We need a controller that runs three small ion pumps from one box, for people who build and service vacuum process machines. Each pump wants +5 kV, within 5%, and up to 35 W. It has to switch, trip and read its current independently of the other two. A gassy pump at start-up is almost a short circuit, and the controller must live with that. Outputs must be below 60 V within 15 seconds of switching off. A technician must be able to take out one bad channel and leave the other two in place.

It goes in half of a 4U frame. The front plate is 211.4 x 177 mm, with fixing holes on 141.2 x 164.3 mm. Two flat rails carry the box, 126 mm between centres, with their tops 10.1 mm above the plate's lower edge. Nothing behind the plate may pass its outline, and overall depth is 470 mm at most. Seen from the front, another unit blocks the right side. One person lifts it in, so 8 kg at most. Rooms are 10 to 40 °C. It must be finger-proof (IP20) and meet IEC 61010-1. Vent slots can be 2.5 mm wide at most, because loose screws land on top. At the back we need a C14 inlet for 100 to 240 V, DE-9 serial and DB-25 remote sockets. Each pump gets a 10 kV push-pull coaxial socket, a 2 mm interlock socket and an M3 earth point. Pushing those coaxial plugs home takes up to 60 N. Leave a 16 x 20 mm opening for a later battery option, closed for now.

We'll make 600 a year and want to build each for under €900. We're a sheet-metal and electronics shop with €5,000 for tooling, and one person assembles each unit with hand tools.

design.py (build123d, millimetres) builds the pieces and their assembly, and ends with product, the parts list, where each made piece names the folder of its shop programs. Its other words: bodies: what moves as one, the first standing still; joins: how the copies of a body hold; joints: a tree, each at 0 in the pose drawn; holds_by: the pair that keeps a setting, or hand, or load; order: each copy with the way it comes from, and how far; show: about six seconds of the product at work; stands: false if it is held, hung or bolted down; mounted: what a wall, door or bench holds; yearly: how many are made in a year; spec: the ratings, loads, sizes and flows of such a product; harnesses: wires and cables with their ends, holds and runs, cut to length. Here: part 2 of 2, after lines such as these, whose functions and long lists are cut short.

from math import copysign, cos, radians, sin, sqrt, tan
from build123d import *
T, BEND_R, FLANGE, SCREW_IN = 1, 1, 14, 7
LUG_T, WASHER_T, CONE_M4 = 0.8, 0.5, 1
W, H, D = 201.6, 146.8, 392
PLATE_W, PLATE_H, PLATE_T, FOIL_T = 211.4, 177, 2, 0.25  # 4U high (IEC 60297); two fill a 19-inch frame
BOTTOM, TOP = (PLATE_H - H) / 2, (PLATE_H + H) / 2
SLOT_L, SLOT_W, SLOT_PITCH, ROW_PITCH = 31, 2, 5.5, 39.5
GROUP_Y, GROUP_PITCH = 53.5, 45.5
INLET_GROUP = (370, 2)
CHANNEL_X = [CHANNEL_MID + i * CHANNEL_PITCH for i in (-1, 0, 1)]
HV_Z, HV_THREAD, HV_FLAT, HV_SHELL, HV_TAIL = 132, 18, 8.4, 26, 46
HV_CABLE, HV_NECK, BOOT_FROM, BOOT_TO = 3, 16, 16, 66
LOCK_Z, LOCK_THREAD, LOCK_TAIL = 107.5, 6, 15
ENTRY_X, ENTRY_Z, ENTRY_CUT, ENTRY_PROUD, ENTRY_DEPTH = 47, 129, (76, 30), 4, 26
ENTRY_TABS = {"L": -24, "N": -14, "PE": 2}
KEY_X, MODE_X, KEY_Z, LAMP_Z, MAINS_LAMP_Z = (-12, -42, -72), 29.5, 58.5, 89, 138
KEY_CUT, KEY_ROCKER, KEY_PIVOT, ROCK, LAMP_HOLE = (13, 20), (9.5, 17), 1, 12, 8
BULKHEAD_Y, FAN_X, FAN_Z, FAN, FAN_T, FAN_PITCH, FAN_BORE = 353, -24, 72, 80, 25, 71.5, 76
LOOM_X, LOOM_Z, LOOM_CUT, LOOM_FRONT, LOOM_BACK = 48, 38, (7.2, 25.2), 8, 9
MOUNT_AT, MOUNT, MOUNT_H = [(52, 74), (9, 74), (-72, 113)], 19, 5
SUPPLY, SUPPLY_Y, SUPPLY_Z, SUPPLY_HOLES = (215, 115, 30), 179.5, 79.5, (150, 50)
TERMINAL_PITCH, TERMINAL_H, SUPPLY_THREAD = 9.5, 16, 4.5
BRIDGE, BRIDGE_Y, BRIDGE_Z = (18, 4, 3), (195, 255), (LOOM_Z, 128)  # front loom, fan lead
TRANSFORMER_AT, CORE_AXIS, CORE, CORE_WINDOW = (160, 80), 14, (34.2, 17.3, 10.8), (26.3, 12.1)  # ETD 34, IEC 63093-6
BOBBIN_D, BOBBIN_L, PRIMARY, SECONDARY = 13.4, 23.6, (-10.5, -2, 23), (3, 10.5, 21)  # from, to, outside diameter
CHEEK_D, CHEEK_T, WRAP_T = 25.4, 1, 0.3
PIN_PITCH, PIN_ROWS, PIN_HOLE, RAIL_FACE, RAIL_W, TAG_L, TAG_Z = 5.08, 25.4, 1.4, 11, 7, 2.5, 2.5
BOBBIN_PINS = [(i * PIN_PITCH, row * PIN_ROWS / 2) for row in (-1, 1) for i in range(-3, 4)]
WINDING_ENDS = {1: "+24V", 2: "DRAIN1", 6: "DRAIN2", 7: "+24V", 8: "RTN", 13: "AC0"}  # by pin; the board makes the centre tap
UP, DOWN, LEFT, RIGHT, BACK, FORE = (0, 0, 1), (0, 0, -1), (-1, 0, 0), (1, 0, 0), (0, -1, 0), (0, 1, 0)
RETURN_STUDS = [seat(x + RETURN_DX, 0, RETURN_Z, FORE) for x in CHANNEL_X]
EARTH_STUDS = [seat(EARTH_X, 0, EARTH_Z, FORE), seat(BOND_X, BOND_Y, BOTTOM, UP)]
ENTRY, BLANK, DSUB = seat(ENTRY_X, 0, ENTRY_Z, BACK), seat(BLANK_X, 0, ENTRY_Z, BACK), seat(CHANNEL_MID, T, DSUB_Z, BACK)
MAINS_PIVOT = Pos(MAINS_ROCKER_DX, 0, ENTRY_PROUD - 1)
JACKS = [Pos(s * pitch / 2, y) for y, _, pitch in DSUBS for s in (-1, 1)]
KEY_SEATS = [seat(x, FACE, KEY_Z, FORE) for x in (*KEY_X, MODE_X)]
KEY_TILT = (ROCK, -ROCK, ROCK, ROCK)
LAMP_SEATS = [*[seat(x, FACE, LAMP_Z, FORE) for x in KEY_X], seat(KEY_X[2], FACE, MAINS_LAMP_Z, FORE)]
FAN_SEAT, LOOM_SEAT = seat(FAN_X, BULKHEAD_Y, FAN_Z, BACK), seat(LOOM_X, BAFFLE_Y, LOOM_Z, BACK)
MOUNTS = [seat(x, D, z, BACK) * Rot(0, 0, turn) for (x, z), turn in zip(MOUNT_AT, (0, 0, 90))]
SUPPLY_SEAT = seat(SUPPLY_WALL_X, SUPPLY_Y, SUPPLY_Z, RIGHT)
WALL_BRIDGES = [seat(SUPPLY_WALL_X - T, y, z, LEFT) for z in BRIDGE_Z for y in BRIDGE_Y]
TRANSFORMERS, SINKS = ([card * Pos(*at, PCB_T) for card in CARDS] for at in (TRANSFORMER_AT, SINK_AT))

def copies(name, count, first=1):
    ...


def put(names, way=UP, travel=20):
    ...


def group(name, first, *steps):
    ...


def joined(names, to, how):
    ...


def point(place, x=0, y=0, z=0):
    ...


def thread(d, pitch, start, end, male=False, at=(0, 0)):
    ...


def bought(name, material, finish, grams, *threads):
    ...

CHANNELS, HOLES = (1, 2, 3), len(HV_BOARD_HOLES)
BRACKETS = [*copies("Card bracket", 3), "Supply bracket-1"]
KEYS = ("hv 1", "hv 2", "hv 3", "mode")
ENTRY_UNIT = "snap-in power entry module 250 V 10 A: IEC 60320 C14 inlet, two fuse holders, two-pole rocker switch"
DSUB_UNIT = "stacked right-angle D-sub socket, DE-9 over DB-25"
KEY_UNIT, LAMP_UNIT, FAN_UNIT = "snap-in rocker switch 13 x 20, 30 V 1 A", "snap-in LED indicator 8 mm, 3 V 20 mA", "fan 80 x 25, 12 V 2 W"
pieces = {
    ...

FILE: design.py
    "Inlet earth pin": bought(ENTRY_UNIT, "brass", "nickel", 1),
    "Fuse cap": bought("screw cap for a 5 x 20 fuse holder", "PA6 V0", "black plastic", 1, thread(10, 1, -3, -7.5, True)),
    "Fuse": bought("fuse 5 x 20, T4A H 250 V", "ceramic", "white", 1),
    "D-sub body": bought(DSUB_UNIT, "PBT-GF30 V0", "#3585e8 plastic", 20),
    "D-sub shell": bought(DSUB_UNIT, "steel", "nickel", 12, *[thread(2.84, 0.635, 0, -6, at=point(p)) for p in JACKS]),
    "Jack screw": bought("D-sub jack screw 4-40 UNC, thread lock", "brass", "nickel", 1, thread(2.84, 0.635, 0, -6, True)),
    "Front switch": bought(KEY_UNIT, "PA6", "#48484a plastic", 4),
    "Front rocker": bought(KEY_UNIT, "PA6", "#b4b8c0 plastic", 1),
    "Lamp holder": bought(LAMP_UNIT, "PA6", "#48484a plastic", 1.5),
    "LED lens": bought(LAMP_UNIT, "PC", "clear", 0.3),
    "Fan": bought(FAN_UNIT, "PBT-GF30 V0", "black plastic", 55),
    "Fan impeller": bought(FAN_UNIT, "PBT-GF30 V0", "black plastic", 25),
    "Loom socket": bought("Micro-Fit 2x8 panel-mount housing", "PA6 V0", "black plastic", 3),
    "Tie mount": bought("self-adhesive cable tie mount 19 x 19", "PA6", "white plastic", 1),
    "Power supply": bought("enclosed power supply 100-240 V to 24 V 200 W", "aluminium", "aluminium", 720,
                           *[thread(4, 0.7, 0, SUPPLY_THREAD, at=point(p)) for p in GridLocations(*SUPPLY_HOLES, 2, 2)]),
    "Bobbin": bought("ETD34 three-chamber coil former, 14 pins", "PBT-GF30 V0", "black plastic", 8),
    "Ferrite core": bought("ETD34 ferrite core half, ungapped", "ferrite", "dark grey", 20),
    "Transistor": bought("MOSFET IRF540N, TO-220, 100 V, 1 W loss", "epoxy", "black plastic", 2),
}

joins = [  # nuts, studs and standoffs are self-clinching, the sheet flows into their knurl and groove: press
    *joined([*copies("Tray nut", 6), *copies("Long standoff", 5), "Earth stud-2"], "Tray-1", "press"),
    *joined([*copies("Rear nut", 5), *copies("Return stud", 3), "Earth stud-1"], "Rear panel-1", "press"),
    *joined(copies("Bulkhead nut", 5), "Bulkhead-1", "press"), *joined([*copies("Baffle nut", 2), "Bar nut-2"], "Baffle-1", "press"),
    *joined(copies("Pump earth nut", 3), "Backing plate-1", "press"), *joined(copies("Shield nut", 4), "Mains shield-1", "press"), ["Bar nut-1", "Tie bar-1", "press"],
    *joined(copies("Plate stud", 8), "Front plate-1", "press"),
    *joined(copies("Front switch", 4) + copies("Lamp holder", 4), "Front plate-1", "snap"),
    *[[f"Angle nut-{i + 1}", f"Front angle-{i // 3 + 1}", "press"] for i in range(6)],
    *[[f"Foot nut-{i + 1}", BRACKETS[i // 2], "press"] for i in range(8)],
    *[[f"Tab nut-{i + 1}", BRACKETS[i], "press"] for i in range(4)], ["Tab nut-5", "Supply bracket-1", "press"],
    *[[f"Standoff-{i + 1}", BRACKETS[i // HOLES], "press"] for i in range(3 * HOLES + 4)],
    *joined(["Front foil-1", *copies("Tie mount", 3)], "Front plate-1", "glue"),  # self-adhesive, as are barriers and thermal pads
    ["Power entry module-1", "Rear panel-1", "snap"], ["Loom socket-1", "Baffle-1", "snap"], ["D-sub body-1", "Processor board-1", "solder"],
]
for n in CHANNELS:  # windings are wound on and varnished, and the core halves are bonded to each other too: glue
    joins += joined([f"Primary winding-{n}", f"Secondary winding-{n}", *copies("Ferrite core", 2, 2 * n - 1)], f"Bobbin-{n}", "glue")
    joins += joined([f"Bobbin-{n}", *copies("Transistor", 2, 2 * n - 1)], f"HV board-{n}", "solder")
    joins += [[f"Secondary wrap-{n}", f"Secondary winding-{n}", "glue"], [f"HV boot-{n}", f"HV socket-{n}", "glue"],
              [f"Barrier-{n}", f"Card bracket-{n}", "glue"], [f"Thermal pad-{n}", f"Heat sink-{n}", "glue"],
              [f"HV insulator-{n}", f"HV socket-{n}", "press"], [f"HV contact-{n}", f"HV insulator-{n}", "press"]]  # the socket is sold assembled


def card_steps(n):
    pair, first = 2 * n - 1, (n - 1) * HOLES + 1
    return [
        group(f"transformer {n}", f"Bobbin-{n}", {"put": [f"Primary winding-{n}", f"Secondary winding-{n}"], "in_place": "wound"},
              {"put": [f"Secondary wrap-{n}"], "in_place": "wound"}, put(f"Ferrite core-{pair}", DOWN), put(f"Ferrite core-{pair + 1}", UP)),
        group(f"sink {n}", f"Heat sink-{n}", put(f"Thermal pad-{n}"), put(copies("Transistor", 2, pair)),
              put(f"Clamp bar-{n}"), put(f"Clamp washer-{n}"), put(f"Clamp screw-{n}")),
        group(f"board {n}", f"HV board-{n}", put(f"@transformer {n}", RIGHT), put(f"@sink {n}", RIGHT, 40), put(copies("Sink screw", 2, pair), LEFT)),
        group(f"card {n}", f"Card bracket-{n}", put(copies("Foot nut", 2, pair)), put(f"Tab nut-{n}", DOWN), put(copies("Standoff", HOLES, first), LEFT),
              put(f"Barrier-{n}", RIGHT), put(f"@board {n}", RIGHT), put(copies("Board screw", HOLES, first), RIGHT)),
        put(f"@card {n}", UP, 160), put(copies("Tray screw", 2, 9 + pair), DOWN)]


order = [
    {"put": ["Tray-1"]}, put(copies("Tray nut", 3), RIGHT), put(copies("Tray nut", 3, 4), LEFT),
    put([*copies("Long standoff", 5), "Earth stud-2"], DOWN, 30), put("Earth washer-2"),
    group("processor", "Processor board-1", put(["D-sub body-1", "D-sub shell-1"])),
    put("@processor"), put(copies("Board screw", 5, 3 * HOLES + 5)),
    group("backing", "Backing plate-1", put(copies("Pump earth nut", 3), FORE)),
    group("rear", "Rear panel-1", put(copies("Rear nut", 2), DOWN), put(copies("Rear nut", 3, 3)),
          put([*copies("Return stud", 3), "Earth stud-1"], BACK),
          put([*copies("Return washer", 3), "Earth washer-1"], FORE), put("@backing", FORE),
          *[put([f"HV socket-{n}", f"HV insulator-{n}", f"HV contact-{n}"], BACK, 60) for n in CHANNELS],
          *[put(copies(name, 3), FORE, 60) for name in ("HV washer", "HV nut", "HV boot")],
          *[put([f"Interlock socket-{n}", f"Interlock contact-{n}"], BACK) for n in CHANNELS], put(copies("Interlock nut", 3), FORE),
          put(copies("Pump earth screw", 3), BACK),
          put(["Power entry module-1", "Mains rocker-1", "Inlet earth pin-1", *copies("Inlet pin", 2)], BACK, 50),
          put(copies("Fuse", 2), BACK, 30), put(copies("Fuse cap", 2), BACK), put([*copies("Return nut", 3), "Earth nut-1"], FORE)),
    put("@rear", BACK, 60), put(copies("Tray screw", 3), DOWN), put(copies("Jack screw", 4), BACK),
    group("supply", "Supply bracket-1", put(copies("Foot nut", 2, 7)), put(copies("Tab nut", 2, 4), DOWN), put(copies("Standoff", 4, 3 * HOLES + 1), RIGHT),
          put("Power supply-1", RIGHT), *[put(copies(name, 4), LEFT) for name in ("Supply washer", "Plain washer", "Supply screw")],
          put("Auxiliary board-1", LEFT), put(copies("Board screw", 4, 3 * HOLES + 1), LEFT)),
    put("@supply", UP, 160), put(copies("Tray screw", 2, 16), DOWN), put("Earth nut-2"),
    group("shield", "Mains shield-1", put(copies("Shield nut", 4), FORE)),
    {"put": ["@shield"], "path": [[0, 15, 0], [0, 0, 70]]}, put("Blanking plate-1", BACK), put(copies("Shield screw", 4), BACK), put("Bar screw-7"),
    group("baffle", "Baffle-1", put(copies("Baffle nut", 2), BACK), put("Bar nut-2", FORE)),
    group("bulkhead", "Bulkhead-1", put(copies("Bulkhead nut", 2), DOWN), put(copies("Bulkhead nut", 3, 3)), put("@baffle", BACK), put(copies("Baffle screw", 2), FORE)),
    put("@bulkhead", UP, 160), put(copies("Tray screw", 3, 4), DOWN), {"put": ["Loom socket-1"], "path": [[0, -15, 0], [-15, 0, 0], [0, 0, 150]]},
    *[step for n in CHANNELS for step in card_steps(n)],
    group("bar", "Tie bar-1", put("Bar nut-1", BACK)),
    put("@bar", UP, 30), put("Bar screw-5", FORE), put("Bar screw-6", BACK), put(copies("Bar screw", 4)),
    put(["Fan-1", "Fan impeller-1"], UP, 140), put(copies("Fan screw", 4), FORE),
    group("lower angle", "Front angle-1", put(copies("Angle nut", 3))), group("upper angle", "Front angle-2", put(copies("Angle nut", 3, 4), DOWN)),
    group("front", "Front plate-1", put(copies("Plate stud", 8), FORE), put("Front foil-1", FORE), put(copies("Tie mount", 3), BACK),
          put("@lower angle", BACK), put("@upper angle", BACK), put(copies("Plate nut", 8), BACK),
          *[put([f"{fixed}-{n}", f"{inner}-{n}"], FORE) for fixed, inner in (("Front switch", "Front rocker"), ("Lamp holder", "LED lens")) for n in range(1, 5)]),
    put("@front", FORE, 40), put(copies("Tray screw", 3, 7), DOWN),
    put("Cover-1", UP, 170), put(copies("Cover screw", 7)), put(copies("Cover screw", 3, 8), LEFT), put(copies("Cover screw", 3, 11), RIGHT),
]

# Wiring, with the nets of each plug from pin 1 onward
CONTROL_PINS = ["-12V", "GND", "VSET", "EN", "RANGE", "VMON", "IMON", "IREF"]
RAIL_PINS = ["FAN_ON", "GND", "+5V", "GND", "-12V"]
FRONT_PINS = [net for n in range(1, 5) for net in (f"KEY{n}", "GND", f"LAMP{n}", "GND")]


def channel_nets(n):
    return CONTROL_PINS[:2] + [f"{net}{n}" for net in CONTROL_PINS[2:]]


def header(on, ref, **more):
    return {"board": on, "ref": ref, "keyed": f"label {on} {ref}", **more}


def terminal(on, by, at, out, **more):
    return {"on": on, "by": by, "at": at, "out": out, **more}


def supply_terminal(place):
    return terminal("Power supply-1", "ferrule", point(SUPPLY_SEAT, -SUPPLY[0] / 2, place * TERMINAL_PITCH, TERMINAL_H), BACK, row=DOWN, pitch=TERMINAL_PITCH)


def lead(name, after, a, b, run, wires, holds=None, cables=(), **style):
    """A harness between two ends; each wire is net, pin, pin, size and colour, amps."""
    return {"name": name, "after": after, "ends": {"a": a, "b": b}, "holds": holds or {}, "runs": [{"via": ["a", *run, "b"], **style}],
            "wires": [[net, f"a.{i}", f"b.{j}", size, amps] for net, i, j, size, amps in wires], "cables": list(cables)}


PROCESSOR, AUXILIARY, WIRED = "Processor board-1", "Auxiliary board-1", "@bar"
COLOURS = ["violet", "black", "red", "orange", "yellow", "grey", "white", "green"]
EARTH_WIRE = [("PE", 1, 1, "AWG18 green-yellow", 0)]
TABS = {net: point(ENTRY, x, -3.2, -ENTRY_DEPTH - 5) for net, x in ENTRY_TABS.items()}
harnesses = [
    # the module comes linked inside, from inlet through fuses and switch to these tabs
    lead("Mains", "@supply", terminal("Power entry module-1", "flag 6.3", TABS["L"], DOWN, pins={net: TABS[net] for net in "LN"}), supply_terminal(2.5),
         [90, (45, 42, 94)], [("L", "L", 1, "AWG18 brown", 2), ("N", "N", 2, "AWG18 blue", 2)], cover="sleeve"),
    lead("Earth", "Power entry module-1", terminal("Power entry module-1", "flag 6.3", TABS["PE"], DOWN),
         terminal("Earth stud-1", "ring M4", point(EARTH_STUDS[0], z=T + WASHER_T), LEFT, row=FORE), [52], EARTH_WIRE),
    lead("Supply earth", "@supply", supply_terminal(1), terminal("Earth stud-2", "ring M4", point(EARTH_STUDS[1], z=T + WASHER_T), FORE, row=UP), [95], EARTH_WIRE),
    lead("24 V", "@supply", supply_terminal(-1.5), header(AUXILIARY, "J1"), [60], [("GND", 1, 1, "AWG16 black", 7), ("+24V", 2, 2, "AWG16 red", 7)]),
    lead("Rails", WIRED, header(AUXILIARY, "J5"), header(PROCESSOR, "J7"), [95],
         [(net, i, i, f"AWG24 {colour}", 0.4) for i, (net, colour) in enumerate(zip(RAIL_PINS, ("yellow", "black", "red", "black", "violet")), 1)]),
]
for n, x, power, output, back in zip(CHANNELS, CHANNEL_X, (130, 82, 42), (66, 70, 80), (115, 120, 128)):
    card, boot = f"HV board-{n}", f"HV boot-{n}"
    harnesses += [
        lead(f"Power {n}", WIRED, header(AUXILIARY, f"J{n + 1}"), header(card, "J1"), [power],
             [(f"+24V_{n}>+24V", 1, 1, "AWG20 red", 2.2), ("GND", 2, 2, "AWG20 black", 2.2)], cover="twisted"),
        lead(f"Control {n}", WIRED, header(PROCESSOR, f"J{n + 2}"), header(card, "J2"), [52],
             [(a if a == b else f"{a}>{b}", i, i, f"AWG26 {colour}", 0.02) for i, (a, b, colour) in enumerate(zip(channel_nets(n), CONTROL_PINS, COLOURS), 1)]),
        # both leads are made fast to the rear panel on the bench, and go onto the card's tabs by insulated, locking push-ons
        lead(f"HV {n}", boot, header(card, "J3", by="spade 6.3", out=BACK, after=WIRED),
             terminal(f"HV contact-{n}", "solder", (x, HV_TAIL, HV_Z), FORE), [output, "boot", 15], [],
             holds={"boot": {"by": boot, "at": (x, BOOT_TO - 4, HV_Z), "along": BACK}},
             cables=[{"kind": "1x0.5 silicone cable 10 kV", "d": HV_CABLE, "from": "a", "to": "b", "cores": [["HV", "1", "1", "red", 0.04]]}]),
        lead(f"Return {n}", boot, header(card, "J4", by="spade 2.8", out=BACK, after=WIRED),
             terminal(f"Return stud-{n}", "ring M3", point(RETURN_STUDS[n - 1], z=T + WASHER_T), LEFT, row=FORE),
             [back, "tie", 42, (x - 13, 11, HV_Z + 4)], [("GND", 1, 1, "AWG22 silicone black", 0.04)],
             holds={"tie": {"tie": boot, "at": (x - 8.4, 23, HV_Z - 6.3), "along": BACK}}),
    ]
    for pin, net in WINDING_ENDS.items():  # the windings' own ends, sleeved, go to the tags of their pins
        (u, v), centre = BOBBIN_PINS[pin - 1], TRANSFORMERS[n - 1] * Pos(0, 0, CORE_AXIS)
        coil, d, size, amps = ("Primary", PRIMARY[2], "AWG20 PTFE", 3.3) if v < 0 else ("Secondary", SECONDARY[2] + 4 * WRAP_T, "AWG28 PTFE", 0.14)
        a = Vector(point(centre * Rot(0, -copysign(30 if abs(u) > CHEEK_D / 2 else 12, u), 0), 0, copysign(3.6, v), -d / 2))
        b = Vector(point(centre, u, copysign(RAIL_FACE - TAG_L, v), TAG_Z - CORE_AXIS))
        harnesses.append(lead(f"Tail {n}-{pin}", f"Ferrite core-{2 * n}", terminal(f"{coil} winding-{n}", "lead", tuple(a), tuple(b - a)),
                              terminal(f"Bobbin-{n}", "solder", tuple(b), tuple(a - b)), [round((b - a).length - 0.7, 1)], [(net, 1, 1, size, amps)]))
harnesses.append({
    "name": "Interlocks", "after": WIRED, "holds": {"fork": {"at": (CHANNEL_X[0], 55, 85), "along": (0, -1, 1)}},  # insulated push-ons: one that comes off earths nothing
    "ends": {"board": header(PROCESSOR, "J6"),
             **{f"lock{n}": terminal(f"Interlock contact-{n}", "spade 2.8", (x, LOCK_TAIL - 5, LOCK_Z), FORE) for n, x in zip(CHANNELS, CHANNEL_X)}},
    "runs": [["board", 45, "fork"], *[["fork", 33 + 12 * n, f"lock{n}"] for n in CHANNELS]],
    "wires": [[f"LOCK{n}", f"board.{n}", f"lock{n}.1", f"AWG24 {COLOURS[n + 2]}", 0.005] for n in CHANNELS]})

TIES = [{"tie": "Supply bracket-1", "at": point(p, z=BRIDGE[2] + r), "along": FORE} for p, r in zip(WALL_BRIDGES, (3.2, 3.2, 1.4, 1.4))]
FRONT_WIRES = [(net, i + 1, i + 1, f"AWG26 {('white', 'black', 'orange', 'black')[i % 4]}", 0.01) for i, net in enumerate(FRONT_PINS)]
FORK_Y, FORK_Z = D - MOUNT_H - 2.6, MOUNT_AT[0][1]
harnesses += [
    lead("Loom", "Loom socket-1", header(PROCESSOR, "J8"),  # tied before the cards go in
         terminal("Loom socket-1", "Micro-Fit 2x8", point(LOOM_SEAT, z=LOOM_BACK), BACK, row=UP, drawn="Loom socket-1"),
         [115, (26, 125, 50), (32, 160, 37), "tie1", 61, "tie2", 53], FRONT_WIRES, holds={"tie1": TIES[0], "tie2": TIES[1]}, cover="sleeve"),
    lead("Fan", "Fan screw-1", header(AUXILIARY, "J6"), terminal("Fan-1", "lead", point(FAN_SEAT, FAN / 2 - 10, FAN / 2, FAN_T / 2), UP),
         [45, "tie1", 61, "tie2", 120, (40, 300, 128), (14, 314, 128)], [("+12V", 1, 1, "AWG26 red", 0.2), ("FAN", 2, 2, "AWG26 black", 0.2)],
         holds={"tie1": TIES[2], "tie2": TIES[3]}, cover="sleeve"),
    {"name": "Front", "after": "Lamp holder-4",  # soldered and tied on the bench
     "ends": {"plug": terminal("Loom socket-1", "Micro-Fit 2x8", point(LOOM_SEAT, z=-LOOM_FRONT), FORE, row=UP, after="@front", mates="Loom.b"),
              **{f"{end}{n}": terminal(f"{piece}-{n}", "solder", point(p, z=-15), BACK, row=RIGHT, pitch=5)
                 for end, piece, seats in (("key", "Front switch", KEY_SEATS), ("lamp", "Lamp holder", LAMP_SEATS)) for n, p in enumerate(seats, 1)}},
     "holds": {**{f"tie{n}": {"tie": f"Tie mount-{n}", "at": point(p, z=MOUNT_H + r), "along": way}
                  for n, (p, r, way) in enumerate(zip(MOUNTS, (2.6, 2.4, 1.2), (LEFT, LEFT, UP)), 1)},
               **{f"fork{n}": {"at": (p.position.X + 6, FORK_Y, FORK_Z), "along": LEFT} for n, p in enumerate(KEY_SEATS, 1)}},
     "runs": [["plug", 110, (72, BULKHEAD_Y, 55), "tie1", 16, "fork4", 26, "tie2", 15, "fork1", 31, "fork2", 31, "fork3", 55, (-84, FORK_Y, LAMP_Z), "tie3", 42, "lamp4"],
              ["fork4", 38, "key4"], *[[f"fork{n}", 38, f"{end}{n}"] for n in CHANNELS for end in ("key", "lamp")]],
     "wires": [[net, f"plug.{i + 1}", f"{('key', 'lamp')[i // 2 % 2]}{i // 4 + 1}.{i % 2 + 1}", size, amps] for i, (net, _, _, size, amps) in enumerate(FRONT_WIRES)]},
]

product = {
    "name": "Three-channel ion pump controller",
    "yearly": 600,
    "pieces": pieces,
    "bodies": {"case": [], "mains": ["Mains rocker-1"], "fan": ["Fan impeller-1"], **{key: [f"Front rocker-{n}"] for n, key in enumerate(KEYS, 1)}},
    "joins": joins,
    "joints": [
        {"name": "mains", "type": "hinge", "on": "case", "moves": "mains", "at": point(ENTRY * MAINS_PIVOT), "axis": RIGHT, "range": [0, 2 * ROCK],
         "holds_by": ["Power entry module-1", "Mains rocker-1"]},
        {"name": "fan", "type": "hinge", "on": "case", "moves": "fan", "at": point(FAN_SEAT, z=FAN_T / 2), "axis": FORE},
        *[{"name": key, "type": "hinge", "on": "case", "moves": key, "at": point(p, z=KEY_PIVOT), "axis": RIGHT, "range": [tilt - ROCK, tilt + ROCK],
           "holds_by": [f"Front switch-{n}", f"Front rocker-{n}"]} for n, (key, p, tilt) in enumerate(zip(KEYS, KEY_SEATS, KEY_TILT), 1)]],
    "order": order,
    "harnesses": harnesses,
    "show": [{"move": {"mains": 2 * ROCK, "hv 2": -2 * ROCK}, "seconds": 0.8}, {"move": {"mains": 0}, "seconds": 0.6},
             {"move": {"hv 1": 2 * ROCK}, "seconds": 0.5}, {"move": {"hv 2": 0}, "seconds": 0.5}, {"move": {"hv 3": 2 * ROCK}, "seconds": 0.5},
             {"light": True, "seconds": 1}, {"move": {"fan": 1440}, "seconds": 2, "steady": True}],
    "stands": False,
    "mounted": ["Front plate-1"],  # screwed to the frame; the runners only rest on its rails
    # it takes 100 to 240 V; the processor lowers each set point to keep to 40 W
    "spec": {"volts": 230, "watts": 180, "ip": 20, "ambient": 40, "range_c": [10, 40], "grams": 6600, "size": [PLATE_W, None, PLATE_H],
             "flows": [{"of": "air", "in": [0, INLET_GROUP[0], TOP - T / 2], "out": [ROW_PITCH, GROUP_Y + GROUP_PITCH, TOP - T / 2]}],
             "mates": [["Power entry module-1", "IEC 60320 C14"], ["D-sub shell-1", "D-sub DB-25"], ["D-sub shell-1", "D-sub DE-9"],
                       ["Front plate-1", "half-rack 4U plate"], *[[name, "push-pull HV socket"] for name in copies("HV socket", 3)],
                       *[[name, "banana 2 mm"] for name in copies("Interlock socket", 3)]]},
}
